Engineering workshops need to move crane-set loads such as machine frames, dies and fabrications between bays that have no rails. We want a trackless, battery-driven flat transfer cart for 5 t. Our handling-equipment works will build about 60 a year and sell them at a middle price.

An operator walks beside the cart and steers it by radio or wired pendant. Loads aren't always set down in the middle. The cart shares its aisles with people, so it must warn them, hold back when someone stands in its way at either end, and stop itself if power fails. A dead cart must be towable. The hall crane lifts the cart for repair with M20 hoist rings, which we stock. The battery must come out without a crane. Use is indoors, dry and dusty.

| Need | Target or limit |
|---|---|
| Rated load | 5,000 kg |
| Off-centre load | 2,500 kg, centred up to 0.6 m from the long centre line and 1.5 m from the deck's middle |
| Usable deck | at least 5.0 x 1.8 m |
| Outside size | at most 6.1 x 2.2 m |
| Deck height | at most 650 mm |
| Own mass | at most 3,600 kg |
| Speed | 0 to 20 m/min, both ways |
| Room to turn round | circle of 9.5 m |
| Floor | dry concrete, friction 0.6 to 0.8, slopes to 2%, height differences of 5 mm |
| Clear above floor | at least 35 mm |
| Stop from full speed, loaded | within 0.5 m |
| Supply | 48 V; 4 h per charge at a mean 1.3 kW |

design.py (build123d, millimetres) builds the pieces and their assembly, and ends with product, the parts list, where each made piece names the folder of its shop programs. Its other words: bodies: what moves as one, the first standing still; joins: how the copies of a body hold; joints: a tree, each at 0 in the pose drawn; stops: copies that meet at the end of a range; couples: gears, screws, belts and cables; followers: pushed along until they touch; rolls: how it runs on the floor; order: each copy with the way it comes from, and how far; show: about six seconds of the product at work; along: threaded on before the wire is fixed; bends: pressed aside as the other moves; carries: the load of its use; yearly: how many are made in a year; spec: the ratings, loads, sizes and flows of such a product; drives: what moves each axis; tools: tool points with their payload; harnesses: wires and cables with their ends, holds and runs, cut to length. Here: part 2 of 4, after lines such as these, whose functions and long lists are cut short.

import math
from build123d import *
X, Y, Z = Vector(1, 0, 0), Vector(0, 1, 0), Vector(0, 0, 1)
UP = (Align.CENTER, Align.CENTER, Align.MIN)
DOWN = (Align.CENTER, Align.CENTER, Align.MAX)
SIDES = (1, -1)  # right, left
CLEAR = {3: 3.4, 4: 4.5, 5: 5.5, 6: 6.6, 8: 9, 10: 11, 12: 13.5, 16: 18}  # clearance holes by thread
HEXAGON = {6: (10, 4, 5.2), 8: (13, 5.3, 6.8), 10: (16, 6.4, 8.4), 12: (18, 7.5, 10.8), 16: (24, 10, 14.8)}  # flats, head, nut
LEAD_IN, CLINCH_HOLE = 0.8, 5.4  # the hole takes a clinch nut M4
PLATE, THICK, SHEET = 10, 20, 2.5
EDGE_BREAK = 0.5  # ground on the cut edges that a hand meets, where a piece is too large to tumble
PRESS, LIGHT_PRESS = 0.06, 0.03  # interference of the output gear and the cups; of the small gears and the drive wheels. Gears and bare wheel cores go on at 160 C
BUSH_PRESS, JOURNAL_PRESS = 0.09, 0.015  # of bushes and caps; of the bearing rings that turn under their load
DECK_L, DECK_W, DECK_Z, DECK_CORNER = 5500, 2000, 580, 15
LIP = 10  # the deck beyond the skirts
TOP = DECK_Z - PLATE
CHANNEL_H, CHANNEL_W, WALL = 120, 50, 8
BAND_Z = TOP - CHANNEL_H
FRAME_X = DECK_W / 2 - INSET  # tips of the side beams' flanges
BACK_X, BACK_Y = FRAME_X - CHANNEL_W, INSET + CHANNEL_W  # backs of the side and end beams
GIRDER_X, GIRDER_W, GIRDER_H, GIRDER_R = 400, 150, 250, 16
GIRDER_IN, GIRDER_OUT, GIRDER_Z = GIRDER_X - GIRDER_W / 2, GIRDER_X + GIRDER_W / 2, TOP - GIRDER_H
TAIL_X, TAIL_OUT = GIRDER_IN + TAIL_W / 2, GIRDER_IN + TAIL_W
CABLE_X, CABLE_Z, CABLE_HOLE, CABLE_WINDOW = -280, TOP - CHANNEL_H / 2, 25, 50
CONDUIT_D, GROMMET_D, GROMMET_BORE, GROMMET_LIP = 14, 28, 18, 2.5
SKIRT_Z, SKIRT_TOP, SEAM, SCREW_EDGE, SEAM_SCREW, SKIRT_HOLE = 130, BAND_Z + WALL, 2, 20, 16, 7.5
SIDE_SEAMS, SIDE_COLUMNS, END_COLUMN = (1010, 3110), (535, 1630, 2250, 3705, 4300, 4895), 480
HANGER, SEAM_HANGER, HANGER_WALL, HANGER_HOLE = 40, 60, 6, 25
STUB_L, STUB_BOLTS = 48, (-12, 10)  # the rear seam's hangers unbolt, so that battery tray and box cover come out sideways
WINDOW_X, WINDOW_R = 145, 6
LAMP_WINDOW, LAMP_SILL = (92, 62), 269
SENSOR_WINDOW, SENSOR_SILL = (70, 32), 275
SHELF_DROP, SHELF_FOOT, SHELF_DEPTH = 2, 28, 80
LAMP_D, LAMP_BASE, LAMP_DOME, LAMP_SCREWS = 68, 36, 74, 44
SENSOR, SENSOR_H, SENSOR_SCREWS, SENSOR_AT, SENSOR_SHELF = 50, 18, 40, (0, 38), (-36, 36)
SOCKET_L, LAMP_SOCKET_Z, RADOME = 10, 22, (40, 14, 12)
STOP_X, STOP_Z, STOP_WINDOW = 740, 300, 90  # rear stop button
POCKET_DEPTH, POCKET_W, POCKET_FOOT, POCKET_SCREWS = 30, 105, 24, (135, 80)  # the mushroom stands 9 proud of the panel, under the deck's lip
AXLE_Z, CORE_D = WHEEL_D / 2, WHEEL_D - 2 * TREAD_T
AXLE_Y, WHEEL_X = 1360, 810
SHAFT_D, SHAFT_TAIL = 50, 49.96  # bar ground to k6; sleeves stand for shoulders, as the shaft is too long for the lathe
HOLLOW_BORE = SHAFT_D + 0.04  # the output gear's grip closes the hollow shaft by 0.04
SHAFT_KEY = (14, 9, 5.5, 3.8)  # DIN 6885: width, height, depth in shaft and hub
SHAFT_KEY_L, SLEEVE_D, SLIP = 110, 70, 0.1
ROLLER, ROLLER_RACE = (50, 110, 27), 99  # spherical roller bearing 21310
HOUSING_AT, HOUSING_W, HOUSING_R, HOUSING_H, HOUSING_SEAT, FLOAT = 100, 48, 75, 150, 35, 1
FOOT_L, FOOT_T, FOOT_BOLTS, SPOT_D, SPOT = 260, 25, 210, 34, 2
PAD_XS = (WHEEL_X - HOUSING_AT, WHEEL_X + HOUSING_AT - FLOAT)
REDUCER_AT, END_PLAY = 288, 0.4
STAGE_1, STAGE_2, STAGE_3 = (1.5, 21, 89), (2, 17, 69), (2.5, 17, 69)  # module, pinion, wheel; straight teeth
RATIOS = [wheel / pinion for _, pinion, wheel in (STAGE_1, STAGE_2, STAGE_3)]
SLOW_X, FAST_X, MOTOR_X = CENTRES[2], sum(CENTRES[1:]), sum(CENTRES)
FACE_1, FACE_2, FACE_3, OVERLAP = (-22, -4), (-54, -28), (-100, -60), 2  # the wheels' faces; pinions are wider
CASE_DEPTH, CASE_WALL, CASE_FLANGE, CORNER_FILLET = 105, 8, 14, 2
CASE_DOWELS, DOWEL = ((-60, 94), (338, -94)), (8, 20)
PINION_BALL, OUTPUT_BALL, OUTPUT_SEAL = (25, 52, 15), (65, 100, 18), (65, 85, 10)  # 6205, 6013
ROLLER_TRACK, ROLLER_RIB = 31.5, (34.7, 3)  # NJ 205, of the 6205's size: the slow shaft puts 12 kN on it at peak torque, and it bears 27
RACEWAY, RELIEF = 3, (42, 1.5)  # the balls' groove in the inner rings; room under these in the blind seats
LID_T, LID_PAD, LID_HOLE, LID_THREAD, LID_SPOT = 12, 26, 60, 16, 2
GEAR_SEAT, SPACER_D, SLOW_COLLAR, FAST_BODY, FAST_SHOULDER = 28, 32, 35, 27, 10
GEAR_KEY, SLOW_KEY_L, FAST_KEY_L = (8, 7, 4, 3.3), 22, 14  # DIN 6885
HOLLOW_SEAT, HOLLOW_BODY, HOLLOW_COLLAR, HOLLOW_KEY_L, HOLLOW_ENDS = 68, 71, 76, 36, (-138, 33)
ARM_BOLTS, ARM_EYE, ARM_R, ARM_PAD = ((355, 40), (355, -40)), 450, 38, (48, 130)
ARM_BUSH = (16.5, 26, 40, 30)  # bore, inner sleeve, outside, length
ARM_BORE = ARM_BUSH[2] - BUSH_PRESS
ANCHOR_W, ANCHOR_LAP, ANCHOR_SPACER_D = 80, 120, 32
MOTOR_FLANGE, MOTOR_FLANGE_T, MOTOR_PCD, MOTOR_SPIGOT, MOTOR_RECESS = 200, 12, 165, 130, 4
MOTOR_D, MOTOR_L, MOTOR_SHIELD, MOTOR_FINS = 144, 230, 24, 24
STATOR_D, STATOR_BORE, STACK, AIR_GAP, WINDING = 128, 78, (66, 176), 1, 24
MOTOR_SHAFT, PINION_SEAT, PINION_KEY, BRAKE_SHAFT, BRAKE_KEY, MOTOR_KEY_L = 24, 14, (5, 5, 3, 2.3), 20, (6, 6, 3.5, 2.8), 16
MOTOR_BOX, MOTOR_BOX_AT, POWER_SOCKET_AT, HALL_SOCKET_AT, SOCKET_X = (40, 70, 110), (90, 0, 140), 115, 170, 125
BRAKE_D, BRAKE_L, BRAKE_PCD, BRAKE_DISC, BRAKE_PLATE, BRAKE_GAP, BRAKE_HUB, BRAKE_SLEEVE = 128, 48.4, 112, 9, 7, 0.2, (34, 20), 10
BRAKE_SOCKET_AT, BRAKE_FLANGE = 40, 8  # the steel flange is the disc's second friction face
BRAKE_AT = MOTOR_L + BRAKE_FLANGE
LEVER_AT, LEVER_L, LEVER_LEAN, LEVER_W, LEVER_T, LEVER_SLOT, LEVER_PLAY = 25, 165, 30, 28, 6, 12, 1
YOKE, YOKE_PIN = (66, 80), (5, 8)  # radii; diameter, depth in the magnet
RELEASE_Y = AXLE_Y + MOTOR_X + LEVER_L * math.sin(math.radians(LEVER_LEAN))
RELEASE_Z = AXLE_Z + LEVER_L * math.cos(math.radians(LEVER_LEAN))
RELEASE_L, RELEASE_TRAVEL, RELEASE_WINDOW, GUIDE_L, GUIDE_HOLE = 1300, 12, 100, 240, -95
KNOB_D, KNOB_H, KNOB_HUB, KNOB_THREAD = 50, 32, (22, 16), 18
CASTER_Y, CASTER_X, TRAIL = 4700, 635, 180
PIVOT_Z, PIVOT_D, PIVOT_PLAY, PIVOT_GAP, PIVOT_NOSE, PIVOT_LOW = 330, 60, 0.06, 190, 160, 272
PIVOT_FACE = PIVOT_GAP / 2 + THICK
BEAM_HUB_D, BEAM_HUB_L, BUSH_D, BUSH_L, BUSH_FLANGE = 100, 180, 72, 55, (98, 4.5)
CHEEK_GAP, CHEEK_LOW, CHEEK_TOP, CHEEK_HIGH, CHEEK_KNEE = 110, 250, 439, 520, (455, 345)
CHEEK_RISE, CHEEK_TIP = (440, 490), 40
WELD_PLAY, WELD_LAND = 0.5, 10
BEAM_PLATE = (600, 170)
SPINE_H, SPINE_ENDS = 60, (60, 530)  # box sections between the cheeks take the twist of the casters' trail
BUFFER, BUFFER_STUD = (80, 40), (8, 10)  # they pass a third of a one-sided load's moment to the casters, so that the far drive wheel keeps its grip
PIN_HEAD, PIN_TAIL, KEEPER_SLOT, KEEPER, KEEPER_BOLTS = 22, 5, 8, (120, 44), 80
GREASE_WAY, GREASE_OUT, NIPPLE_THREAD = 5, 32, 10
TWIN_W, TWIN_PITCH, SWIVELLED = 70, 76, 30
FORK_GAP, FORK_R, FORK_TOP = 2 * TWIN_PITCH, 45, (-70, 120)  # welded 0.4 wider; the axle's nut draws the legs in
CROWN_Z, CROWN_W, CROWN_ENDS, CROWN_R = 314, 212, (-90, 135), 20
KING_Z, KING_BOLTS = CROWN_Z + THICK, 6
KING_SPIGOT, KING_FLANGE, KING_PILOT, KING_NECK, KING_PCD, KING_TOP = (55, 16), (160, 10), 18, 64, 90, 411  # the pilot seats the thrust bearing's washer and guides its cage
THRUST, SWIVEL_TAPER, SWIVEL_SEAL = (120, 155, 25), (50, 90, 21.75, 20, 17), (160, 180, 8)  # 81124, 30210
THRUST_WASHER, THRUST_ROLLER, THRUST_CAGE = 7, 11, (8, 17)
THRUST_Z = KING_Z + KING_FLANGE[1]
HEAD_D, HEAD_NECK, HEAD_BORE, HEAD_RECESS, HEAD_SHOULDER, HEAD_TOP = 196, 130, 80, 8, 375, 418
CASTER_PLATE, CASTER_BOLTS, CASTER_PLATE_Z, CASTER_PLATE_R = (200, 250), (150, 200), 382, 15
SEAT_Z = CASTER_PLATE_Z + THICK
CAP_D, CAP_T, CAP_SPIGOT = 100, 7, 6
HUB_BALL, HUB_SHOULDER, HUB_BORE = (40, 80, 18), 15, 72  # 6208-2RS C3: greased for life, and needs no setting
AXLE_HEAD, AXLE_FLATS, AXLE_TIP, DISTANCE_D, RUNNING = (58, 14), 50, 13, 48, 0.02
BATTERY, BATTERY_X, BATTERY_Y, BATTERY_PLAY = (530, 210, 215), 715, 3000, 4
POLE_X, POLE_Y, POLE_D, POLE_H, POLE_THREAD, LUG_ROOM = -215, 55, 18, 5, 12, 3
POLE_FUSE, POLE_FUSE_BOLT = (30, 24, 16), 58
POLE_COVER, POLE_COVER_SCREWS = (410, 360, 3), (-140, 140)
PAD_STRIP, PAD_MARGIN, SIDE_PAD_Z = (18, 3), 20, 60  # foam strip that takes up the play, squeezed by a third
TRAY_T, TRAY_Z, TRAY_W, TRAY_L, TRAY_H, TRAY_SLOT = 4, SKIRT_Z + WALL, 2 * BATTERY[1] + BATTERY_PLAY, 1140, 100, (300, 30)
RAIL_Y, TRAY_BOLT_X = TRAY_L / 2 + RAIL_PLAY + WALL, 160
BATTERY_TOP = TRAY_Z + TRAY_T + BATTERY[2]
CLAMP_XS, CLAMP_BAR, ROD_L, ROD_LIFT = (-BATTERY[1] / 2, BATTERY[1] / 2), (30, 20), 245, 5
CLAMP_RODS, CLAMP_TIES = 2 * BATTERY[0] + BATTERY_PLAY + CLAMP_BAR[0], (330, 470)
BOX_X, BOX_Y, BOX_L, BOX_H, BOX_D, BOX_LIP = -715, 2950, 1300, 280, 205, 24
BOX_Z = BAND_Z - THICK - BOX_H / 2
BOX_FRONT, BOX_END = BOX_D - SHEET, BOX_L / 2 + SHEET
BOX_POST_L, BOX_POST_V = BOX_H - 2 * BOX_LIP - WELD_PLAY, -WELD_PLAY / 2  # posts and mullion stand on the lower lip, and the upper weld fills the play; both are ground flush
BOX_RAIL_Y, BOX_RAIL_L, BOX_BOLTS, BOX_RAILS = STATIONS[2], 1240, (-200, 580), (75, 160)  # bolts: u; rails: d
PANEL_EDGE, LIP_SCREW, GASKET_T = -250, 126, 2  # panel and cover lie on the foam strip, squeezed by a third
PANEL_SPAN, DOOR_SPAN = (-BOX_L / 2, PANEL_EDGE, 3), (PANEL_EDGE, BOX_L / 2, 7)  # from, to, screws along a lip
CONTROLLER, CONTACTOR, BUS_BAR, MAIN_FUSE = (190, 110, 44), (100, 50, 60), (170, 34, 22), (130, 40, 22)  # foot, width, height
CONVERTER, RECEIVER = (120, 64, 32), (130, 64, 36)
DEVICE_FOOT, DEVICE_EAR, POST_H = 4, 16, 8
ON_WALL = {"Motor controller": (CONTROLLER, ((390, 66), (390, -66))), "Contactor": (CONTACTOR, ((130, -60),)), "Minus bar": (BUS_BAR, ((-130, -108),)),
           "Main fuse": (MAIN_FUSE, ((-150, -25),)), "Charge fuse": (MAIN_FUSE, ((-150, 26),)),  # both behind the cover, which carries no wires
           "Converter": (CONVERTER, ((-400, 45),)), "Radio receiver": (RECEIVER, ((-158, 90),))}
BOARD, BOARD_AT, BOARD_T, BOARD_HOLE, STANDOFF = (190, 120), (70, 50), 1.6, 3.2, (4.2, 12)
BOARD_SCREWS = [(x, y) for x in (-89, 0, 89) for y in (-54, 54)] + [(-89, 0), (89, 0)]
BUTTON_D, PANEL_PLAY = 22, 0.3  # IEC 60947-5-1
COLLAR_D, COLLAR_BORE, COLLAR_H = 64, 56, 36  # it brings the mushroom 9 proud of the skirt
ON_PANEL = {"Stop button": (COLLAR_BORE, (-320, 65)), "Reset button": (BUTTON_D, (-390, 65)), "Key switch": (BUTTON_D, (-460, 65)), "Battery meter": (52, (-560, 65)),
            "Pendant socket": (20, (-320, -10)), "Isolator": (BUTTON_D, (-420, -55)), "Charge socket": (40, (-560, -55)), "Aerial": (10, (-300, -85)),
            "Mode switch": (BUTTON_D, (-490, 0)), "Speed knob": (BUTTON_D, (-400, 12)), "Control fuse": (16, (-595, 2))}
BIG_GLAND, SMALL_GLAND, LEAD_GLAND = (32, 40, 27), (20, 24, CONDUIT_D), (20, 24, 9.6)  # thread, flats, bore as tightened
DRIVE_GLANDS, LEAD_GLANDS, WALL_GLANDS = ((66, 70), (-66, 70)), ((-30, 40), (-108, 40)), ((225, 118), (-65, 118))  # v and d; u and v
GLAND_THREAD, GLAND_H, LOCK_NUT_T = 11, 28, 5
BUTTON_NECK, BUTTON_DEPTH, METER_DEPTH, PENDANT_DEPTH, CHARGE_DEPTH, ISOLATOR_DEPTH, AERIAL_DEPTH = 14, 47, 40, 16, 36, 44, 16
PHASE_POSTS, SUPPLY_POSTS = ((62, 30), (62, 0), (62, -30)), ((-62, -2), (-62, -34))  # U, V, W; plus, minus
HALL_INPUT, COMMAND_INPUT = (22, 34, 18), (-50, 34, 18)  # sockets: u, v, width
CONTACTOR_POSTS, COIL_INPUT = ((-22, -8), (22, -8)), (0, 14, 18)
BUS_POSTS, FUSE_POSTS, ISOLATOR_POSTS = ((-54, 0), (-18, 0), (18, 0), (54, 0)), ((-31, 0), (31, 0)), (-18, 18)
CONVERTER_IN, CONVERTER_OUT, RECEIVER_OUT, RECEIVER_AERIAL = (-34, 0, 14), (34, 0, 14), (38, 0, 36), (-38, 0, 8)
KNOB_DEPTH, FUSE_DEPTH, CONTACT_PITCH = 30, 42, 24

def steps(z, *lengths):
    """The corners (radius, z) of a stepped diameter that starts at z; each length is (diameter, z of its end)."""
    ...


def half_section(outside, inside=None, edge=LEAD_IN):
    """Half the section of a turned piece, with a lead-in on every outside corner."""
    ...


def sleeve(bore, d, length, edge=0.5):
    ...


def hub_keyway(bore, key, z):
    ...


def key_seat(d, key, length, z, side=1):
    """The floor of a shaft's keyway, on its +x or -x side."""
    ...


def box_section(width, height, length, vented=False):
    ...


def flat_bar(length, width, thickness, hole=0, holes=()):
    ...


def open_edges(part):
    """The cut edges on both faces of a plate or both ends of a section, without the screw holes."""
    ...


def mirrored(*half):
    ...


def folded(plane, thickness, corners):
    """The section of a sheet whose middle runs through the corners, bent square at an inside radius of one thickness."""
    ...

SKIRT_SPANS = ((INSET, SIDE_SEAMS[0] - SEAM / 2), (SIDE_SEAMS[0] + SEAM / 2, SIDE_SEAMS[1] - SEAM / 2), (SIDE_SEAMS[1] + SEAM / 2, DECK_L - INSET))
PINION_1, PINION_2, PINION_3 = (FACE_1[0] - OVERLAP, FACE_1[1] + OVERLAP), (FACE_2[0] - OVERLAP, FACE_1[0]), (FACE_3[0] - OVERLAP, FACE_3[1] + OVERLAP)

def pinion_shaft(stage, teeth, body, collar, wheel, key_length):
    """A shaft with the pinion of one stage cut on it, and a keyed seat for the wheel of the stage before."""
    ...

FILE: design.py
def make_slow_pinion_shaft():
    return pinion_shaft(STAGE_3, PINION_3, [(SPACER_D, PINION_3[0])], [(SLOW_COLLAR, FACE_2[0])], FACE_2, SLOW_KEY_L)


def make_hollow_shaft():
    journal = OUTPUT_BALL[0] + JOURNAL_PRESS
    with BuildPart() as shaft:
        outside = steps(HOLLOW_ENDS[0], (journal, FACE_3[0] + 0.5), (HOLLOW_SEAT + PRESS, FACE_3[1]), (HOLLOW_COLLAR, FACE_2[0] - OVERLAP), (HOLLOW_BODY, 0), (journal, HOLLOW_ENDS[1]))
        revolve(half_section(outside, steps(HOLLOW_ENDS[0], (HOLLOW_BORE, HOLLOW_ENDS[1])), 0.5), Axis.Z)
        extrude(hub_keyway(SHAFT_D, SHAFT_KEY, HOLLOW_ENDS[0]), HOLLOW_ENDS[1] - HOLLOW_ENDS[0], mode=Mode.SUBTRACT)
        extrude(key_seat(HOLLOW_SEAT, SHAFT_KEY, HOLLOW_KEY_L, sum(FACE_3) / 2, -1), SHAFT_KEY[1], mode=Mode.SUBTRACT)
    return shaft.part


def make_fast_spacer():
    return sleeve(PINION_BALL[0] + SLIP, SPACER_D, -FACE_1[1], 0.3)


def make_slow_spacer():
    return sleeve(PINION_BALL[0] + SLIP, SPACER_D, -FACE_2[1], 0.3)


def make_output_spacer():
    return sleeve(OUTPUT_BALL[0] + SLIP, HOLLOW_COLLAR - 2, CASE_DEPTH + FACE_3[0], 0.3)


def make_torque_arm():
    x, w = ARM_BOLTS[0][0], ARM_PAD[1] / 2 - SPOT
    with BuildPart() as arm:
        with BuildSketch() as outline:
            Polygon((x - THICK, -w), (x + THICK, -w), (ARM_EYE, -ARM_R), (ARM_EYE, ARM_R), (x + THICK, w), (x - THICK, w), align=None)
            fillet(outline.vertices().group_by(Axis.X)[0], PLATE)
            with Locations((ARM_EYE, 0)):
                Circle(ARM_R)
        extrude(amount=THICK)
        with Locations(*ARM_BOLTS):
            Hole(CLEAR[12] / 2)
        with Locations((ARM_EYE, 0, THICK)):
            CounterSinkHole(ARM_BORE / 2, ARM_BORE / 2 + LEAD_IN, counter_sink_angle=90)
    return arm.part


ARM_AT = -CASE_FLANGE - SPOT - THICK
ARM_BUSH_AT = ARM_AT + (THICK - ARM_BUSH[3]) / 2


def make_anchor_spacer():
    return sleeve(ARM_BUSH[0], ANCHOR_SPACER_D, WHEEL_X - REDUCER_AT - GIRDER_OUT - THICK - ARM_BUSH_AT - ARM_BUSH[3])


# Levelling beam


def make_beam_cheek():
    inner, outer = CASTER_X - CASTER_PLATE[0] / 2, CASTER_X + CASTER_PLATE[0] / 2 - WELD_LAND
    right = [(BEAM_PLATE[0] / 2, CHEEK_LOW), CHEEK_KNEE, (SPINE_ENDS[1], CHEEK_KNEE[1]), (inner, SEAT_Z + SPOT), (inner, SEAT_Z + THICK), (outer, SEAT_Z + THICK),
             (outer, SEAT_Z + THICK + CHEEK_TIP), (CASTER_X, CHEEK_HIGH), (CHEEK_RISE[1], CHEEK_HIGH), (CHEEK_RISE[0], CHEEK_TOP)]
    with BuildPart() as cheek:
        with BuildSketch():
            Polygon(*mirrored(*right), align=None)
            with Locations((0, PIVOT_Z)):
                Circle((BEAM_HUB_D + SLIP) / 2, mode=Mode.SUBTRACT)
        extrude(amount=THICK)
    return cheek.part


def make_beam_hub():
    return sleeve(BUSH_D, BEAM_HUB_D, BEAM_HUB_L, LEAD_IN)


def make_beam_spine():
    with BuildPart() as spine:
        add(box_section(CHEEK_GAP, SPINE_H, SPINE_ENDS[1] - SPINE_ENDS[0]))
        with Locations(Plane((0, SPINE_H / 2, TAIL_X - SPINE_ENDS[0]), z_dir=Y)):
            Hole(BUFFER_STUD[0] / 2, 2 * WALL)  # M8
    return spine.part


def make_pivot_bush():
    with BuildPart() as bush:
        revolve(half_section(steps(-BUSH_L, (BUSH_D + BUSH_PRESS, 0), BUSH_FLANGE), steps(-BUSH_L, (PIVOT_D + BUSH_PRESS + PIVOT_PLAY, BUSH_FLANGE[1]))), Axis.Z)
    return bush.part


def make_beam_plate():
    with BuildPart() as plate:
        with BuildSketch():
            RectangleRounded(*BEAM_PLATE, PLATE / 2)
        extrude(amount=PLATE)
    return plate.part


def make_caster_plate():
    """The caster's top plate; the beam's seat for it is the same piece."""
    with BuildPart() as plate:
        with BuildSketch():
            RectangleRounded(*CASTER_PLATE, CASTER_PLATE_R)
            Circle((HEAD_NECK + WELD_PLAY) / 2, mode=Mode.SUBTRACT)
        extrude(amount=THICK)
        with GridLocations(*CASTER_BOLTS, 2, 2):
            Hole(CLEAR[16] / 2)
    return plate.part


def make_pivot_pin():
    end = PIVOT_FACE + PIN_HEAD
    with BuildPart() as pin:
        revolve(half_section(steps(-PIVOT_FACE - PIN_TAIL, (PIVOT_D - PIVOT_PLAY, end)), edge=2), Axis.Z)
        with Locations((PIVOT_D / 2 - KEEPER_SLOT, 0, PIVOT_FACE + PLATE / 2)):
            Box(KEEPER_SLOT, PIVOT_D, PLATE + WELD_PLAY, align=(Align.MIN, Align.CENTER, Align.CENTER), mode=Mode.SUBTRACT)
        with Locations((0, 0, end)):  # grease goes from the nipple to the room between the bushes
            Hole(10 / 2, NIPPLE_THREAD)  # M10 x 1
            Hole(9 / 2, end - GREASE_OUT + GREASE_WAY)
        with Locations(Plane((PIVOT_D / 2, 0, GREASE_OUT), z_dir=X)):
            Hole(GREASE_WAY / 2, PIVOT_D / 2)
    return pin.part


def make_keeper_plate():
    with BuildPart() as keeper:
        with BuildSketch():
            RectangleRounded(KEEPER[0], KEEPER[1] - WELD_PLAY, PLATE / 2)
        extrude(amount=PLATE)
        with GridLocations(KEEPER_BOLTS, 0, 2, 1):
            Hole(CLEAR[12] / 2)
    return keeper.part


# Casters


def make_fork_crown():
    with BuildPart() as crown:
        with BuildSketch():
            with Locations((0, sum(CROWN_ENDS) / 2)):
                RectangleRounded(CROWN_W, CROWN_ENDS[1] - CROWN_ENDS[0], CROWN_R)
            Circle((KING_SPIGOT[0] + WELD_PLAY) / 2, mode=Mode.SUBTRACT)
        extrude(amount=THICK)
        with PolarLocations(KING_PCD / 2, KING_BOLTS):
            Hole(CLEAR[12] / 2)
    return crown.part


def make_fork_leg():
    """Its origin is the axle; the flanks run from the crown to touch the round end."""
    corners = [Vector(y - TRAIL, CROWN_Z - AXLE_Z) for y in FORK_TOP]
    touch = [(c.normalized() * FORK_R).rotate(Axis.Z, s * math.degrees(math.acos(FORK_R / c.length))) for c, s in zip(corners, SIDES)]
    with BuildPart() as leg:
        with BuildSketch():
            with BuildLine():
                Polyline(touch[1], corners[1], corners[0], touch[0])
                ThreePointArc(touch[0], (0, -FORK_R), touch[1])
            make_face()
        extrude(amount=THICK, dir=Z)
        Hole((HUB_BALL[0] + WELD_PLAY) / 2)
    return leg.part


KING_NUT_Z = HEAD_SHOULDER + SWIVEL_TAPER[2]


def make_king_pin():
    with BuildPart() as pin:
        revolve(half_section(steps(KING_Z - KING_SPIGOT[1], (KING_SPIGOT[0], KING_Z), (KING_FLANGE[0], THRUST_Z), (THRUST[0] + 2 * JOURNAL_PRESS, THRUST_Z + KING_PILOT),
                                   (KING_NECK, THRUST_Z + THRUST[2]), (SWIVEL_TAPER[0] - RUNNING, KING_TOP))), Axis.Z)
        with PolarLocations(KING_PCD / 2, KING_BOLTS):
            Hole(12 / 2, KING_TOP)  # M12
    return pin.part


def make_swivel_head():
    foot = THRUST_Z - SWIVEL_SEAL[2]
    with BuildPart() as head:
        inside = steps(foot, (SWIVEL_SEAL[1], THRUST_Z), (THRUST[1] + 10, THRUST_Z + THRUST[2] - HEAD_RECESS), (THRUST[1] + 2 * SLIP, THRUST_Z + THRUST[2]), (HEAD_BORE, HEAD_SHOULDER), (SWIVEL_TAPER[1] - PRESS, HEAD_TOP))
        revolve(half_section(steps(foot, (HEAD_D, CASTER_PLATE_Z), (HEAD_NECK, HEAD_TOP)), inside), Axis.Z)
    return head.part


def make_swivel_cap():
    with BuildPart() as cap:
        revolve(half_section(steps(-CAP_SPIGOT, (SWIVEL_TAPER[1] - PRESS + BUSH_PRESS, 0), (CAP_D, CAP_T))), Axis.Z)
        Hole(6 / 2)  # M6
    return cap.part


FORK_HALF = FORK_GAP / 2 + THICK


def make_caster_axle():
    with BuildPart() as axle:
        revolve(half_section(steps(-FORK_HALF - AXLE_HEAD[1], (AXLE_HEAD[0], -FORK_HALF), (HUB_BALL[0] - RUNNING, FORK_HALF + AXLE_TIP))), Axis.Z)
        Box(AXLE_FLATS, 2 * AXLE_HEAD[0], 4 * FORK_HALF, mode=Mode.INTERSECT)
    return axle.part


def make_axle_sleeve():
    return sleeve(HUB_BALL[0] + SLIP, DISTANCE_D, TWIN_PITCH / 2 - HUB_SHOULDER - HUB_BALL[2])


def make_distance_tube():
    return sleeve(HUB_BALL[0] + 2 * SLIP, DISTANCE_D, 2 * HUB_SHOULDER)


# Battery tray and control box

TRAY_FOLD = mirrored(((TRAY_W + TRAY_T) / 2, TRAY_T / 2), ((TRAY_W + TRAY_T) / 2, TRAY_H))


def make_battery_tray():
    with BuildPart() as tray:
        extrude(folded(Plane.XZ, TRAY_T, TRAY_FOLD), TRAY_L / 2, both=True)
        with BuildSketch():
            with GridLocations(0, BATTERY[0] / 2, 1, 4):
                SlotOverall(*TRAY_SLOT)  # vents and drains
            with Locations(*[(TRAY_BOLT_X, s * CLAMP_RODS / 2) for s in SIDES]):
                Circle(CLEAR[10] / 2)
        extrude(amount=TRAY_T, mode=Mode.SUBTRACT)
    return tray.part


def make_battery_stop():
    return flat_bar(TRAY_W - 2 * THICK, CLAMP_BAR[0], THICK, 10, [*CLAMP_XS, TRAY_BOLT_X])  # M10


def make_clamp_bar():
    with BuildPart() as bar:
        add(flat_bar(CLAMP_RODS + CLAMP_BAR[0] + 4, *CLAMP_BAR, CLEAR[10], [s * CLAMP_RODS / 2 for s in SIDES]))
        with Locations(*[(x, 0) for x in POLE_COVER_SCREWS]):
            Hole(6 / 2)  # M6
        with Locations(*[Plane((x, 0, CLAMP_BAR[1] / 2), z_dir=Y) for x in CLAMP_TIES]):
            Hole(CLEAR[6] / 2)
    return bar.part


def make_pole_cover():
    """An insulating lid over all eight poles, their links and the pole fuse."""
    with BuildPart() as lid:
        with BuildSketch():
            RectangleRounded(*POLE_COVER[:2], DECK_CORNER)
            with Locations(*[(x, y) for x in CLAMP_XS for y in POLE_COVER_SCREWS]):
                Circle(CLEAR[6] / 2, mode=Mode.SUBTRACT)
        extrude(amount=POLE_COVER[2])
    return lid.part


def rim_screws(start, end, count):
    """The screws of panel or cover: a row in each lip of the box, and one in each upright."""
    us = [start + BOX_LIP / 2 + k * (end - start - BOX_LIP) / (count - 1) for k in range(count)]
    return [(u, s * LIP_SCREW) for u in us for s in SIDES] + [(us[0], BOX_POST_V), (us[-1], BOX_POST_V)]


def ears(size):
    """Where the screws of a unit on the back wall stand."""
    return [(s * (size[0] - DEVICE_EAR) / 2, v) for s in SIDES for v in ((size[1] / 2 - DEVICE_EAR, DEVICE_EAR - size[1] / 2) if size == CONTROLLER else (0,))]


WALL_SCREWS = [(u + du, v + dv) for size, places in ON_WALL.values() for u, v in places for du, dv in ears(size)]
PANEL_SCREWS, DOOR_SCREWS = rim_screws(*PANEL_SPAN), rim_screws(*DOOR_SPAN)
BOX_HANGS = [(u, d) for d in BOX_RAILS for u in BOX_BOLTS]
BOX_FOLD = mirrored(((BOX_H - SHEET) / 2, -SHEET / 2), ((BOX_H - SHEET) / 2, BOX_FRONT - SHEET / 2), (BOX_H / 2 - BOX_LIP, BOX_FRONT - SHEET / 2))


def make_control_box():
    with BuildPart() as box:
        extrude(folded(Plane.YZ, SHEET, BOX_FOLD), BOX_L / 2, both=True)
        with Locations(*WALL_SCREWS):
            Hole(CLINCH_HOLE / 2, SHEET)
        with Locations(BOARD_AT), Locations(*BOARD_SCREWS):
            Hole(STANDOFF[0] / 2, SHEET)
        with Locations(*WALL_GLANDS):
            Hole((SMALL_GLAND[0] + PANEL_PLAY) / 2, SHEET)
        with Locations(*[(u, v, BOX_FRONT) for u, v in PANEL_SCREWS + DOOR_SCREWS if v != BOX_POST_V]):
            Hole(CLINCH_HOLE / 2, SHEET)
        with Locations(*[Plane((u, BOX_H / 2, d), z_dir=Y) for u, d in BOX_HANGS]):
            Hole(CLEAR[8] / 2, SHEET)
    return box.part


def gland_plate(gland, places):
    with BuildPart() as plate:
        with BuildSketch():
            with Locations((0, BOX_D / 2 - SHEET)):
                RectangleRounded(BOX_H, BOX_D, 2 * SHEET)
            with Locations(*places):
                Circle((gland[0] + PANEL_PLAY) / 2, mode=Mode.SUBTRACT)
        extrude(amount=SHEET)
    return plate.part


def make_front_gland_plate():
    return gland_plate(BIG_GLAND, DRIVE_GLANDS)


def make_rear_gland_plate():
    return gland_plate(LEAD_GLAND, LEAD_GLANDS)


def make_box_post():
    """It stands between the lips at each end of the box, so that the gaskets have a land all round."""
    return flat_bar(BOX_LIP, BOX_POST_L, SHEET, CLINCH_HOLE, [0])


def make_box_mullion():
    return flat_bar(2 * BOX_LIP, BOX_POST_L, SHEET, CLINCH_HOLE, [s * BOX_LIP / 2 for s in SIDES])


def make_stop_collar():
    with BuildPart() as collar:
        revolve(half_section(steps(0, (COLLAR_D, COLLAR_H)), steps(0, (COLLAR_BORE, COLLAR_H - SHEET), (BUTTON_D + PANEL_PLAY, COLLAR_H)), 0.5), Axis.Z)
    return collar.part


def box_front(start, end, count, holes=()):
    with BuildPart() as front:
        with BuildSketch():
            with Locations(((start + end) / 2, 0)):
                RectangleRounded(end - start - SEAM, BOX_H - 2 * SHEET, WINDOW_R)
            with Locations(*rim_screws(start, end, count)):
                Circle(CLEAR[4] / 2, mode=Mode.SUBTRACT)
            for d, place in holes:
                with Locations(place):
                    Circle((d + PANEL_PLAY) / 2, mode=Mode.SUBTRACT)
        extrude(amount=SHEET)
        chamfer([edge for edge in open_edges(front.part) if not edge.is_closed], EDGE_BREAK)  # the rim
    return front.part


def make_control_panel():
    return box_front(*PANEL_SPAN, ON_PANEL.values())


def make_box_cover():
    return box_front(*DOOR_SPAN)


def make_logic_board():
    with BuildPart() as board:
        Box(*BOARD, BOARD_T, align=UP)
        with Locations(*BOARD_SCREWS):
            Hole(BOARD_HOLE / 2)
    return board.part


# Bought: fasteners


def shank(d, length):
    with BuildPart() as rod:
        Cylinder(d / 2, length, align=DOWN)
        chamfer(rod.edges().sort_by(Axis.Z)[0], min(0.6, 0.12 * d))
    return rod.part


def hexagon(flats, height, z=0):
    with BuildPart() as block:
        with BuildSketch(Plane.XY.offset(z)):
            RegularPolygon(flats / 2, 6, major_radius=False)
        extrude(amount=height)
    return block.part


def make_hex_bolt(d, length):
    with BuildPart() as bolt:  # ISO 4017
        add(shank(d, length))
        add(hexagon(*HEXAGON[d][:2]))
    return bolt.part


def make_cap_screw(d, length):
    head, key = {6: (10, 5), 8: (13, 6), 10: (16, 8)}[d]  # ISO 4762
    with BuildPart() as screw:
        add(shank(d, length))
        Cylinder(head / 2, d, align=UP)
        add(hexagon(key, d, d / 2), mode=Mode.SUBTRACT)
    return screw.part


def make_button_screw(d, length):
    head, height, key = {3: (5.7, 1.65, 2), 4: (7.6, 2.2, 2.5), 6: (10.5, 3.3, 4)}[d]  # ISO 7380
    with BuildPart() as screw:
        with BuildSketch(Plane.XZ):
            with BuildLine():
                Polyline((0.6 * key, height), (0, height), (0, 0), (head / 2, 0), (head / 2, 0.15 * height))
                RadiusArc((head / 2, 0.15 * height), (0.6 * key, height), -0.6 * head)
            make_face()
        revolve(axis=Axis.Z)
        add(shank(d, length))
        add(hexagon(key, height, 0.4 * height), mode=Mode.SUBTRACT)
    return screw.part


def make_nut(d):
    with BuildPart() as nut:  # ISO 4032
        add(hexagon(HEXAGON[d][0], HEXAGON[d][2]))
        Hole(d / 2)
    return nut.part


def make_nylon_nut(d):
    low, high, height = {10: (15, 12.8, 3), 16: (22.6, 19.2, 4.8)}[d]  # ISO 7040: the collar
    with BuildPart() as nut:
        add(make_nut(d))
        with Locations((0, 0, HEXAGON[d][2])):
            Cone(low / 2, high / 2, height, align=UP)
        Hole(d / 2)
    return nut.part


def make_clinch_nut():
    with BuildPart() as nut:
        revolve(half_section(steps(-0.9, (CLINCH_HOLE, 0), (7.9, 2)), steps(-0.9, (4, 2)), 0), Axis.Z)
    return nut.part


def make_lock_nut(d):
    with BuildPart() as nut:
        add(hexagon({10: 14, 16: 20, 20: 24, 22: 27, 32: 41, 40: 46, 52: 60}[d], LOCK_NUT_T))
        Hole(d / 2)
    return nut.part


WASHER = (17, 30, 3)  # ISO 7089 M16


def make_washer():
    return sleeve(*WASHER, edge=0)


def make_dowel():
    with BuildPart() as dowel:
        revolve(half_section(steps(0, DOWEL)), Axis.Z)
    return dowel.part


def make_key(key, length):
    with BuildPart() as bar:  # DIN 6885 A
        with BuildSketch():
            SlotOverall(length, key[0])
        extrude(amount=key[1])
    return bar.part


def make_slotted_nut(size):
    with BuildPart() as nut:
        add(sleeve(*size, edge=0))
        chamfer(nut.edges().filter_by(GeomType.CIRCLE).group_by(SortBy.RADIUS)[-1], 2)
        with PolarLocations(size[1] / 2, 4):
            Box(5, 6, size[2], align=UP, mode=Mode.SUBTRACT)
    return nut.part


def make_grease_nipple(d):
    with BuildPart() as nipple:  # DIN 71412 A
        revolve(half_section(steps(-5.5, (d, 0), (4.8, 6), (6.5, 10.5))), Axis.Z)
        add(hexagon(d + 1, 3))
    return nipple.part


def make_oil_plug(breather=False):
    with BuildPart() as plug:  # DIN 910 M16 x 1.5
        revolve(half_section(steps(-11, (16, 0), (21, 3), *([(9, 13), (15, 20)] if breather else []))), Axis.Z)
        add(hexagon(17, 6, 3))
    return plug.part


# Bought: bearings and seals


def make_ball_inner(size):
    bore, d, width = size
    rim = bore + 0.32 * (d - bore)
    with BuildPart() as ring:
        revolve(half_section(steps(0, (rim, width / 3), (rim - RACEWAY, 2 * width / 3), (rim, width)), steps(0, (bore, width)), 0.5), Axis.Z)
    return ring.part


def make_ball_outer(size):
    """The outer ring with the balls between their shields."""
    bore, d, width = size
    rim, shield = d - 0.3 * (d - bore), bore + 0.32 * (d - bore) + SLIP
    inside = steps(0, (rim, 0.6), (shield, width / 3 + SLIP / 2), (shield - RACEWAY, 2 * width / 3 - SLIP / 2), (shield, width - 0.6), (rim, width))
    with BuildPart() as ring:
        revolve(half_section(steps(0, (d, width)), inside, 0.5), Axis.Z)
    return ring.part


def make_cylinder_inner():
    """The inner ring of a cylindrical roller bearing; its rib, at z = 0, faces the gears."""
    bore, _, width = PINION_BALL
    with BuildPart() as ring:
        revolve(half_section(steps(0, ROLLER_RIB, (ROLLER_TRACK, width)), steps(0, (bore, width)), 0.3), Axis.Z)
    return ring.part


def make_cylinder_outer():
    """The outer ring with its rollers, drawn as the room that they sweep."""
    bore, d, width = PINION_BALL
    rim, rib = d - 0.3 * (d - bore), ROLLER_RIB[1] + SLIP / 2
    with BuildPart() as ring:
        revolve(half_section(steps(0, (d, width)), steps(0, (rim, rib), (ROLLER_TRACK + SLIP / 2, width - rib), (rim, width)), 0.3), Axis.Z)
    return ring.part


def make_roller_outer():
    bore, d, width = ROLLER
    with BuildPart() as ring:
        add(sleeve(bore, d, width, LEAD_IN))
        with Locations((0, 0, width / 2)):
            Sphere(ROLLER_RACE / 2, mode=Mode.SUBTRACT)
    return ring.part


def make_roller_inner():
    """The inner ring with its two rows of rollers, drawn as the room that they sweep."""
    bore, d, width = ROLLER
    with BuildPart() as ring:
        with Locations((0, 0, width / 2)):
            Sphere((ROLLER_RACE - SLIP) / 2)
            Box(d, d, width - 3, mode=Mode.INTERSECT)
            Box(d, d, 2, mode=Mode.SUBTRACT)
            Cylinder(SLEEVE_D / 2 + 1, width)
        Hole(bore / 2)
    return ring.part


def taper_race(size, z):
    return size[1] / 2 - 0.17 * (size[1] - size[0]) + z * math.tan(math.radians(14))


def make_taper_cup(size):
    with BuildPart() as cup:
        revolve(half_section(steps(0, (size[1], size[4])), [(taper_race(size, z), z) for z in (0, size[4])], 0.5), Axis.Z)
    return cup.part


def make_taper_cone(size):
    """The inner ring with its rollers, drawn as the room that they sweep."""
    bore, d, total, width, cup = size
    rib = bore / 2 + 0.22 * (d - bore)
    with BuildPart() as cone:
        outside = [(rib - 3, total - width), (rib - 3, 3), *[(taper_race(size, z) - RUNNING, z) for z in (3, cup)], (rib, cup + 1), (rib, total)]
        revolve(half_section(outside, steps(total - width, (bore, total)), 0), Axis.Z)
    return cone.part


def make_thrust_lower():
    """The shaft washer of a cylindrical roller thrust bearing with its cage and its rollers, drawn as the room that they sweep."""
    bore, d, height = THRUST
    mean, top = (bore + d) / 2, height - THRUST_WASHER - RUNNING
    outside = steps(0, (d, THRUST_WASHER), (mean + THRUST_ROLLER, THRUST_CAGE[0]), (d - 1, THRUST_CAGE[1]), (mean + THRUST_ROLLER, top))
    inside = steps(0, (bore, THRUST_WASHER), (mean - THRUST_ROLLER, THRUST_CAGE[0]), (bore + 2 * SLIP, THRUST_CAGE[1]), (mean - THRUST_ROLLER, top))
    with BuildPart() as ring:
        revolve(half_section(outside, inside, 0.5), Axis.Z)
    return ring.part


def make_thrust_upper():
    bore, d, height = THRUST
    with BuildPart() as ring:
        with Locations((0, 0, height - THRUST_WASHER)):
            add(sleeve(bore + 2, d, THRUST_WASHER))
    return ring.part


def make_lip_seal(size):
    r, outer, width = size[0] / 2, size[1] / 2, size[2]
    with BuildPart() as seal:  # DIN 3760
        with BuildSketch(Plane.XZ):
            Polygon((r + 1.5, 0), (outer, 0), (outer, width), (outer - 2, width), (outer - 2, 2), (r + 3.5, 2), (r + 3.5, width - 1), (r, width - 1), (r, width - 2.5), align=None)
        revolve(axis=Axis.Z)
    return seal.part


def make_arm_bush():
    bore, inner, d, length = ARM_BUSH
    with BuildPart() as bush:
        revolve(half_section(steps(0, (inner, 4), (d, length - 4), (inner, length)), steps(0, (bore, length))), Axis.Z)
    return bush.part


def make_beam_buffer():
    with BuildPart() as buffer:
        Cylinder(BUFFER[0] / 2, BUFFER[1], align=UP)
        fillet(buffer.edges().sort_by(Axis.Z)[-1], 4)
        add(shank(*BUFFER_STUD))
    return buffer.part

# Bought: motor and brake


def make_motor_case():
    with BuildPart() as case:
        revolve(half_section(steps(0.5 - MOTOR_RECESS, (MOTOR_SPIGOT - RUNNING, 0), (MOTOR_FLANGE, MOTOR_FLANGE_T), (MOTOR_SPIGOT, MOTOR_SHIELD + 6), (MOTOR_D, MOTOR_L)),
                             steps(0.5 - MOTOR_RECESS, (MOTOR_SHAFT + SLIP, MOTOR_SHIELD + 12), (STATOR_D, MOTOR_L - MOTOR_SHIELD), (MOTOR_SHAFT + SLIP, MOTOR_L))), Axis.Z)
        with Locations(*[Rot(0, 0, 360 * k / MOTOR_FINS) * Pos(MOTOR_D / 2, 0, sum(STACK) / 2 + 10) for k in range(MOTOR_FINS) if k % 6 != 3]):
            Box(14, 3, STACK[1] - STACK[0] + 2 * WINDING)
        with Locations(MOTOR_BOX_AT):
            Box(*MOTOR_BOX)
        for d, z in ((40, POWER_SOCKET_AT), (12, HALL_SOCKET_AT)):  # M40 and M12 sockets
            with Locations(Plane((SOCKET_X, 0, z), z_dir=X)):
                Cylinder(d / 2, SOCKET_X - MOTOR_BOX_AT[0], align=DOWN)
        with PolarLocations(MOTOR_PCD / 2, 4, 45):
            Hole(CLEAR[10] / 2, MOTOR_FLANGE_T)
        with Locations((0, 0, MOTOR_L)), PolarLocations(BRAKE_PCD / 2, 3, 60):
            Hole(6 / 2, LID_THREAD)  # M6
    return case.part


def make_motor_stator():
    with BuildPart() as stator:
        revolve(half_section(steps(STACK[0] - WINDING, (STATOR_D - 10, STACK[0]), (STATOR_D, STACK[1]), (STATOR_D - 10, STACK[1] + WINDING)),
                             steps(STACK[0] - WINDING, (STATOR_BORE + 6, STACK[0]), (STATOR_BORE, STACK[1]), (STATOR_BORE + 6, STACK[1] + WINDING)), 5), Axis.Z)
    return stator.part


def make_motor_rotor():
    nose = [z - LID_PAD for z in PINION_1]
    with BuildPart() as rotor:
        revolve(half_section(steps(nose[0], (PINION_SEAT, nose[1]), (MOTOR_SHAFT, MOTOR_SHIELD + 12 + SLIP), (MOTOR_SHAFT + 8, STACK[0]), (STATOR_BORE - 2 * AIR_GAP, STACK[1]),
                                   (MOTOR_SHAFT + 8, MOTOR_L - MOTOR_SHIELD - SLIP), (MOTOR_SHAFT, BRAKE_AT), (BRAKE_SHAFT, BRAKE_AT + BRAKE_HUB[1] + 4))), Axis.Z)
        extrude(key_seat(PINION_SEAT, PINION_KEY, MOTOR_KEY_L, sum(nose) / 2), PINION_KEY[1], mode=Mode.SUBTRACT)
        extrude(key_seat(BRAKE_SHAFT, BRAKE_KEY, MOTOR_KEY_L, BRAKE_AT + BRAKE_HUB[1] / 2), BRAKE_KEY[1], mode=Mode.SUBTRACT)
        with Locations((0, 0, nose[0])):
            Hole(6 / 2, LID_THREAD)  # M6
    return rotor.part


def make_brake_body():
    low = BRAKE_DISC + BRAKE_PLATE + BRAKE_GAP
    with BuildPart() as body:
        revolve(half_section(steps(low, (BRAKE_D, BRAKE_L)), steps(low, (BRAKE_HUB[0] + 1, BRAKE_L))), Axis.Z)
        with Locations(Plane((BRAKE_D / 2 + SOCKET_L, 0, BRAKE_SOCKET_AT), z_dir=X)):
            Cylinder(8 / 2, SOCKET_L + 1, align=DOWN)  # M8 socket
        with PolarLocations(BRAKE_PCD / 2, 3, 60):
            Cylinder(BRAKE_SLEEVE / 2, low + 1, align=UP)
            Hole(6.4 / 2)
        with Locations(*[Rot(0, 0, turn + s * LEVER_LEAN) * Pos(BRAKE_D / 2, 0, LEVER_AT) * Rot(0, 90, 0) for turn in (0, 180) for s in SIDES]):
            Hole((YOKE_PIN[0] + SLIP) / 2, YOKE_PIN[1] + SLIP)  # the lever goes on either way round
    return body.part


def make_brake_flange():
    with BuildPart() as flange:
        add(sleeve(BRAKE_HUB[0] + 6, BRAKE_D, BRAKE_FLANGE))
        with PolarLocations(BRAKE_PCD / 2, 3, 60):
            Hole(6.4 / 2)
    return flange.part


def make_brake_lever():
    """The yoke of the hand release, which lifts the armature when it swings either way; its fork is open upward, so that a drive comes off the rod."""
    eye = Vector(0, LEVER_L).rotate(Axis.Z, -LEVER_LEAN)
    with BuildPart() as lever:
        with BuildSketch():
            with Locations(Rot(0, 0, -LEVER_LEAN)):
                Circle(YOKE[1])
                Rectangle(LEVER_W, LEVER_L, align=(Align.CENTER, Align.MIN))
                Circle(YOKE[0], mode=Mode.SUBTRACT)
                with Locations((0, -LEVER_T)):
                    Rectangle(2 * YOKE[1], YOKE[1], align=(Align.CENTER, Align.MAX), mode=Mode.SUBTRACT)
            with Locations(eye):
                Circle(LEVER_W / 2)
                with Locations((0, LEVER_W / 2)):
                    SlotCenterToCenter(LEVER_W, LEVER_SLOT, 90, mode=Mode.SUBTRACT)
        extrude(amount=LEVER_T / 2, both=True)
        with PolarLocations(BRAKE_D / 2 - YOKE_PIN[1], 2, -LEVER_LEAN):
            Cylinder(YOKE_PIN[0] / 2, 2 * YOKE_PIN[1], rotation=(0, 90, 0), align=UP)
    return lever.part


def make_release_knob():
    with BuildPart() as knob:  # DIN 6336 K
        revolve(half_section(steps(0, KNOB_HUB, (KNOB_D, KNOB_H)), edge=2), Axis.Z)
        with PolarLocations(0.55 * KNOB_D, 7):
            Hole(0.15 * KNOB_D)
        Hole(10 / 2, KNOB_THREAD)  # M10
    return knob.part


def make_brake_plate():
    with BuildPart() as plate:
        with Locations((0, 0, BRAKE_DISC)):
            add(sleeve(BRAKE_HUB[0] + 1, BRAKE_D - 1, BRAKE_PLATE, edge=0))
        with PolarLocations(BRAKE_PCD / 2, 3, 60):
            Hole(BRAKE_SLEEVE / 2 + BRAKE_GAP)
    return plate.part


def make_brake_disc():
    with BuildPart() as disc:
        Cylinder((BRAKE_PCD - BRAKE_SLEEVE) / 2 - 1, BRAKE_DISC, align=UP)
        Cylinder(BRAKE_HUB[0] / 2, BRAKE_HUB[1], align=UP)
        Hole(BRAKE_SHAFT / 2)
        extrude(hub_keyway(BRAKE_SHAFT, BRAKE_KEY, 0), BRAKE_HUB[1], mode=Mode.SUBTRACT)
    return disc.part


# Bought: electrics


def terminal_post(d):
    """A post whose stud and nut clamp a ring terminal."""
    with BuildPart() as post:
        Cylinder(d + 1, POST_H, align=UP)
        Cylinder(d / 2, POST_H + 1.6 * d, align=UP)
        add(hexagon(HEXAGON[d][0], HEXAGON[d][2], POST_H + 3))
    return post.part


def make_battery():
    with BuildPart() as battery:
        Box(*BATTERY, align=UP)
        fillet(battery.edges(), 6)
        with Locations((60, 0, BATTERY[2])), GridLocations(80, 2 * POLE_Y, 3, 2):
            Cylinder(14, 4, align=UP)  # valve caps
        with Locations(*[(POLE_X, s * POLE_Y, BATTERY[2]) for s in SIDES]):
            Cylinder(POLE_D / 2, POLE_H, align=UP)
            Hole(8 / 2, POLE_THREAD)  # M8
    return battery.part


def make_pole_fuse():
    """Its tongue lies under the plus pole's bolt, at the origin; a bolt of its own clamps the lead's ring."""
    with BuildPart() as fuse:
        with BuildSketch(Plane.XY.offset(POLE_H)):
            with Locations((5, 0)):
                Rectangle(28, POLE_D)
            Circle(CLEAR[8] / 2, mode=Mode.SUBTRACT)
        extrude(amount=LUG_ROOM)
        with Locations((POLE_FUSE_BOLT / 2, 0)):
            Box(*POLE_FUSE, align=UP)
        with Locations((POLE_FUSE_BOLT, 0)):
            Box(*POLE_FUSE[:2], POLE_H, align=UP)
            Cylinder(8 / 2, POLE_H + LUG_ROOM, align=UP)
            add(hexagon(*HEXAGON[8][:2], POLE_H + LUG_ROOM))
    return fuse.part


def make_battery_pad(span):
    with BuildPart() as pad:
        Box(span - 2 * PAD_MARGIN, PAD_STRIP[0], BATTERY_PLAY / 2, align=UP)
    return pad.part


def make_gasket(start, end, count):
    with BuildPart() as gasket:
        with BuildSketch():
            with Locations(((start + end) / 2, 0)):
                for s, mode in zip(SIDES, (Mode.ADD, Mode.SUBTRACT)):
                    Rectangle(end - start - BOX_LIP + s * PAD_STRIP[0], 2 * LIP_SCREW + s * PAD_STRIP[0], mode=mode)
            with Locations(*rim_screws(start, end, count)):
                Circle(CLEAR[4] / 2, mode=Mode.SUBTRACT)
        extrude(amount=GASKET_T)
    return gasket.part


def wall_unit(size, posts=(), stud=6, sockets=()):
    """A cased unit with two screw flanges; posts and sockets stand on its face."""
    length, width, height = size
    with BuildPart() as unit:
        Box(length - 2 * DEVICE_EAR, width, height, align=UP)
        fillet(unit.edges().filter_by(Axis.Z), 4)
        Box(length, width, DEVICE_FOOT, align=UP)
        with Locations(*ears(size)):
            Hole(CLEAR[4] / 2)
        for u, v in posts:
            with Locations((u, v, height)):
                add(terminal_post(stud))
        for u, v, wide in sockets:
            with Locations((u, v, height)):
                Box(POST_H, wide, POST_H, align=UP)
    return unit.part


def make_motor_controller():
    with BuildPart() as controller:
        add(wall_unit(CONTROLLER, [*PHASE_POSTS, *SUPPLY_POSTS], 6, [HALL_INPUT, COMMAND_INPUT]))
        with Locations((-4, -18, CONTROLLER[2])), GridLocations(10, 0, 7, 1):
            Box(3, 56, POST_H, align=UP)  # cooling fins
    return controller.part


def make_contactor():
    return wall_unit(CONTACTOR, CONTACTOR_POSTS, 8, [COIL_INPUT])


def make_minus_bar():
    return wall_unit(BUS_BAR, BUS_POSTS, 8)


def make_main_fuse():
    with BuildPart() as holder:
        add(wall_unit(MAIN_FUSE, FUSE_POSTS, 8))
        with Locations((0, 0, MAIN_FUSE[2])):
            Box(32, 22, POST_H + 2, align=UP)  # ANL link
    return holder.part


def make_converter():
    return wall_unit(CONVERTER, sockets=[CONVERTER_IN, CONVERTER_OUT])


def make_radio_receiver():
    return wall_unit(RECEIVER, sockets=[RECEIVER_OUT, RECEIVER_AERIAL])


def make_warning_lamp_base():
    with BuildPart() as base:
        with BuildSketch(Plane.YZ):
            Rectangle(LAMP_D, LAMP_D / 2, align=(Align.CENTER, Align.MIN))
            with Locations((0, LAMP_D / 2)):
                Circle(LAMP_D / 2)
        extrude(amount=LAMP_BASE / 2, both=True)
        with Locations(Plane((0, LAMP_D / 2, LAMP_SOCKET_Z), z_dir=Y)):
            Cylinder(12 / 2, SOCKET_L, align=UP)  # M12 socket
        with GridLocations(0, LAMP_SCREWS, 1, 2):
            Hole(4 / 2, NIPPLE_THREAD)  # M4
    return base.part


def make_warning_lamp_dome():
    with BuildPart() as dome:
        with Locations(Plane((LAMP_BASE / 2, 0, LAMP_D / 2), z_dir=X)):
            Cylinder(LAMP_D / 2 - 4, LAMP_DOME, align=UP)
            fillet(dome.edges().sort_by(Axis.X)[-1], LAMP_D / 4)
            Cylinder(LAMP_D / 2 - 7, LAMP_DOME - LAMP_D / 4, align=UP, mode=Mode.SUBTRACT)
    return dome.part


def make_obstacle_sensor():
    with BuildPart() as sensor:
        Box(SENSOR, SENSOR, SENSOR_H, align=UP)
        fillet(sensor.edges().filter_by(Axis.Z), 2)
        with BuildSketch(Plane.XZ.offset(SENSOR / 2)), Locations((0, SENSOR_H / 2)):
            RectangleRounded(*RADOME[:2], 3)
        extrude(amount=RADOME[2])  # the radome reaches up to the window, which leaves its whole fan free
        with Locations(Plane((0, SENSOR / 2, SENSOR_H / 2), z_dir=Y)):
            Cylinder(8 / 2, SOCKET_L, align=UP)  # M8 socket
        with Locations(*[(s * SENSOR_SCREWS / 2, s * SENSOR_SCREWS / 2) for s in SIDES]):
            Hole(CLEAR[4] / 2)
    return sensor.part


def panel_unit(d, depth, *front, edge=1.5):
    """A round unit whose threaded body passes the panel; z = 0 is the panel's face."""
    with BuildPart() as unit:
        revolve(half_section(steps(-depth, (d, 0), *front), edge=edge), Axis.Z)
    return unit.part


def make_stop_button():
    with BuildPart() as button:
        add(panel_unit(BUTTON_D, BUTTON_NECK, (29.5, 11), (18, 20), (40, 39), edge=0))
        fillet(button.edges().sort_by(Axis.Z)[-1], 8)
    return button.part


def make_reset_button():
    return panel_unit(BUTTON_D, BUTTON_NECK, (29.5, 9), (23, 12))


def make_key_switch():
    with BuildPart() as switch:
        add(panel_unit(BUTTON_D, BUTTON_NECK, (30, 9), (19, 18)))
        with BuildSketch(Plane.YZ), Locations((0, 29)):
            RectangleRounded(22, 26, 6)
        extrude(amount=1.2, both=True)
    return switch.part


def make_mode_switch():
    with BuildPart() as switch:
        add(make_reset_button())
        with BuildSketch():
            SlotOverall(22, 7, rotation=45)
        extrude(amount=26)
    return switch.part


def make_speed_knob():
    with BuildPart() as knob:
        add(panel_unit(BUTTON_D, KNOB_DEPTH, (29.5, 5), (22, 22)))
        with Locations((0, 0, 5)):
            Box(3, 14, 15, align=(Align.CENTER, Align.MIN, Align.MIN))  # pointer
    return knob.part


def make_control_fuse():
    return panel_unit(ON_PANEL["Control fuse"][0], FUSE_DEPTH, (22, 4), (17, 16))


def make_contact_block():
    """The fixing ring of a 22 mm unit with its contact block."""
    with BuildPart() as block:
        with Locations((0, 0, -SHEET)):
            Cylinder(14.5, BUTTON_NECK, align=DOWN)
        with Locations((0, 0, -BUTTON_NECK - 1)):
            Box(29.5, 29.5, 6, align=DOWN)
            Box(12, 40, BUTTON_DEPTH - BUTTON_NECK - 1, align=DOWN)
        Hole(BUTTON_D / 2, BUTTON_NECK + 1)
    return block.part


def make_battery_meter():
    with BuildPart() as meter:
        add(panel_unit(ON_PANEL["Battery meter"][0], METER_DEPTH, (58, 6)))
        with Locations((0, 0, 6)):
            Box(38, 14, 2, mode=Mode.SUBTRACT)  # bar display
    return meter.part


def make_pendant_socket():
    with BuildPart() as socket:
        add(panel_unit(ON_PANEL["Pendant socket"][0], PENDANT_DEPTH, (25, 2), (20, 12), edge=0.5))
        with Locations((0, 0, 4)):
            Cylinder(8, 8, align=UP, mode=Mode.SUBTRACT)
            with PolarLocations(4.5, 6):
                Cylinder(1, 6, align=UP)
    return socket.part


def make_charge_socket():
    with BuildPart() as socket:
        add(panel_unit(ON_PANEL["Charge socket"][0], CHARGE_DEPTH, (52, 4), (42, 22)))
        with Locations((0, 0, 22)):
            with GridLocations(18, 0, 2, 1):
                Hole(3, 16)
            with GridLocations(0, 22, 1, 2):
                Hole(1.2, 16)
    return socket.part


def make_isolator():
    with BuildPart() as body:
        with Locations((0, 0, -SHEET)):
            Box(68, 68, ISOLATOR_DEPTH - SHEET, align=DOWN)
        fillet(body.edges().filter_by(Axis.Z), 8)
        Hole(BUTTON_D / 2, BUTTON_NECK + 1)
        with Locations(*[Plane((u, 0, -ISOLATOR_DEPTH), z_dir=-Z) for u in ISOLATOR_POSTS]):
            add(terminal_post(8))
    return body.part


def make_isolator_knob():
    with BuildPart() as knob:
        add(panel_unit(BUTTON_D, BUTTON_NECK, (56, 10)))
        with BuildSketch(Plane.XY.offset(10)):
            SlotOverall(52, 14, rotation=90)
        extrude(amount=20)
    return knob.part


def make_aerial():
    return panel_unit(ON_PANEL["Aerial"][0], AERIAL_DEPTH, (16, 8), (10, 55))


def make_gland(size):
    thread, flats, bore = size
    with BuildPart() as gland:
        revolve(half_section(steps(-GLAND_THREAD, (thread, 0), (flats - 3, 10), (flats, GLAND_H)), edge=2), Axis.Z)
        add(hexagon(flats, 6))
        Hole(bore / 2)
    return gland.part


def make_grommet():
    with BuildPart() as grommet:
        revolve(half_section(steps(-GROMMET_LIP, (GROMMET_D, 0), (CABLE_HOLE, WALL), (GROMMET_D, WALL + GROMMET_LIP)), steps(-GROMMET_LIP, (GROMMET_BORE, WALL + GROMMET_LIP))), Axis.Z)
    return grommet.part


# Where the copies stand


def at(origin, z=Z, x=X):
    return Plane(origin, x_dir=x, z_dir=z).location


def across(y, side=1):
    """A thick plate across the cart, with its middle at y; side -1 turns it round."""
    return at((0, y + side * THICK / 2, 0), -Y * side, X * side)


def ring_of(pcd, count, start=0):
    return [Rot(0, 0, start + 360 * k / count) * Pos(pcd / 2, 0) for k in range(count)]


def keyed(d, key, z, side=1):
    return at((side * (d / 2 - key[2]), 0, z), X * side, Z)


def each(frames, *places):
    return [frame * place for frame in frames for place in places or [Pos()]]


def up(z):
    return Pos(0, 0, z)


FLIP = Rot(180, 0, 0)
BOTH_WAYS = (Pos(), FLIP)
ENDS = (Pos(0, LIP), Pos(0, DECK_L - LIP) * Rot(0, 0, 180))  # outer faces of the end panels
UPRIGHT = at((0, 0, 0), -Y)
SKIRTS = [[at((s * (FRAME_X + SHEET / 2) - SHEET / 2, start, 0), X, Y) for s in SIDES] for start, _ in SKIRT_SPANS]
LAMP_SILLS, SENSOR_SILLS = each(ENDS, Pos(WINDOW_X, 0, LAMP_SILL)), each(ENDS, Pos(-WINDOW_X, 0, SENSOR_SILL))
LAMP_SHELVES, SENSOR_SHELVES = [each(sills, Pos(0, SHEET, -SHELF_DROP)) for sills in (LAMP_SILLS, SENSOR_SILLS)]
SEAM_HANGERS, SERVICE_HANGERS = [[at((s * FRAME_X, y - s * SEAM_HANGER / 2, 0), Z, Y * s) for s in SIDES] for y in SIDE_SEAMS]
STUBS = each(SERVICE_HANGERS, at((0, HANGER_HOLE, BAND_Z - STUB_L / 2), -X, Z))
POCKET = ENDS[1] * Pos(STOP_X, SHEET, STOP_Z) * UPRIGHT
DRIVES = [at((s * WHEEL_X, AXLE_Y, AXLE_Z), -X * s, Y) for s in SIDES]
HOUSINGS = [at((s * x, AXLE_Y, AXLE_Z), X * s * way, Y * s * way) for s in SIDES for x, way in zip(PAD_XS, (-1, 1))]
COVERS = each(HOUSINGS, up(HOUSING_W / 2))
REDUCERS = each(DRIVES, up(REDUCER_AT))
SLOW_MESH = 180 / STAGE_3[1]  # half a tooth brings the slow shaft into mesh, and the others roll on with it
FAST_MESH = -SLOW_MESH * RATIOS[1]
SLOWS, FASTS = each(REDUCERS, Pos(SLOW_X, 0) * Rot(0, 0, SLOW_MESH)), each(REDUCERS, Pos(FAST_X, 0) * Rot(0, 0, FAST_MESH))
INPUTS, MOTORS = each(REDUCERS, Pos(MOTOR_X, 0) * Rot(0, 0, -FAST_MESH * RATIOS[0])), each(REDUCERS, Pos(MOTOR_X, 0, LID_PAD))
BRAKES = each(MOTORS, up(BRAKE_AT))
LEVERS = [at(place.position, X, Y) for place in each(BRAKES, up(LEVER_AT))]
RELEASE = at((-BACK_X - RELEASE_TRAVEL, RELEASE_Y, RELEASE_Z), -X, Y)  # the foot of the knob
ARM_EYES = each(REDUCERS, Pos(ARM_EYE, 0, ARM_BUSH_AT))
PIVOT = at((0, CASTER_Y, PIVOT_Z), Y, Z)
CASTERS = [Pos(s * CASTER_X, CASTER_Y) for s in SIDES]
FORKS = each(CASTERS, Rot(0, 0, -SWIVELLED))
CASTER_AXLES = each(FORKS, at((0, TRAIL, AXLE_Z), X, Y))
TWINS = each(CASTER_AXLES, *[up(s * TWIN_PITCH / 2) for s in SIDES])
HUB_SIDES = each(TWINS, *BOTH_WAYS)
CASTER_CORNERS = each(CASTERS, *GridLocations(*CASTER_BOLTS, 2, 2))
TRAY = Pos(BATTERY_X, BATTERY_Y, TRAY_Z)
BLOCKS = [TRAY * at((s * BATTERY[1] / 2, e * BATTERY[0] / 2, TRAY_T), Z, Y * e) for s, e in ((1, -1), (-1, -1), (-1, 1), (1, 1))]  # in series, poles to the middle
COVER_SEATS = [Pos(BATTERY_X + x, BATTERY_Y + y, BATTERY_TOP + CLAMP_BAR[1] + POLE_COVER[2]) for x in CLAMP_XS for y in POLE_COVER_SCREWS]
PLUS_POLES, MINUS_POLES = [each(BLOCKS, Pos(POLE_X, -s * POLE_Y, BATTERY[2])) for s in SIDES]
RODS = [TRAY * Pos(x, s * CLAMP_RODS / 2) for x in CLAMP_XS for s in SIDES]
BOX = at((BOX_X - SHEET, BOX_Y, BOX_Z), -X, -Y)
BOX_FACE = BOX * up(BOX_FRONT + GASKET_T + SHEET)
PANEL = {name: BOX_FACE * Pos(*place, COLLAR_H if name == "Stop button" else 0) for name, (_, place) in ON_PANEL.items()}
STOPS = [PANEL["Stop button"], POCKET * up(SHEET - POCKET_DEPTH)]
BOARD_PLACE = BOX * Pos(*BOARD_AT, STANDOFF[1] - SHEET)
GLANDS = {"Drive gland": [BOX * at((BOX_END, v, d), X, Y) for v, d in DRIVE_GLANDS], "Lead gland": [BOX * at((-BOX_END, v, d), -X, Y) for v, d in LEAD_GLANDS],
          "Conduit gland": [BOX * Pos(u, v, -SHEET) * FLIP for u, v in WALL_GLANDS]}

PLACES = {
    "Deck plate": [at((0, DECK_L / 2, TOP), Z, -Y * s) for s in SIDES],
    "Side beam": [at((s * BACK_X, DECK_L / 2, CABLE_Z), Y, Z * s) for s in SIDES],
    "End beam": each(ENDS, at((0, BACK_Y - LIP, CABLE_Z), X, Z)),
    "Girder": [at((s * GIRDER_X, BACK_Y, TOP - GIRDER_H / 2), Y) for s in SIDES],
    "Girder cap": [at((s * GIRDER_X, BACK_Y, (GIRDER_Z + BAND_Z) / 2), -Y) for s in SIDES],
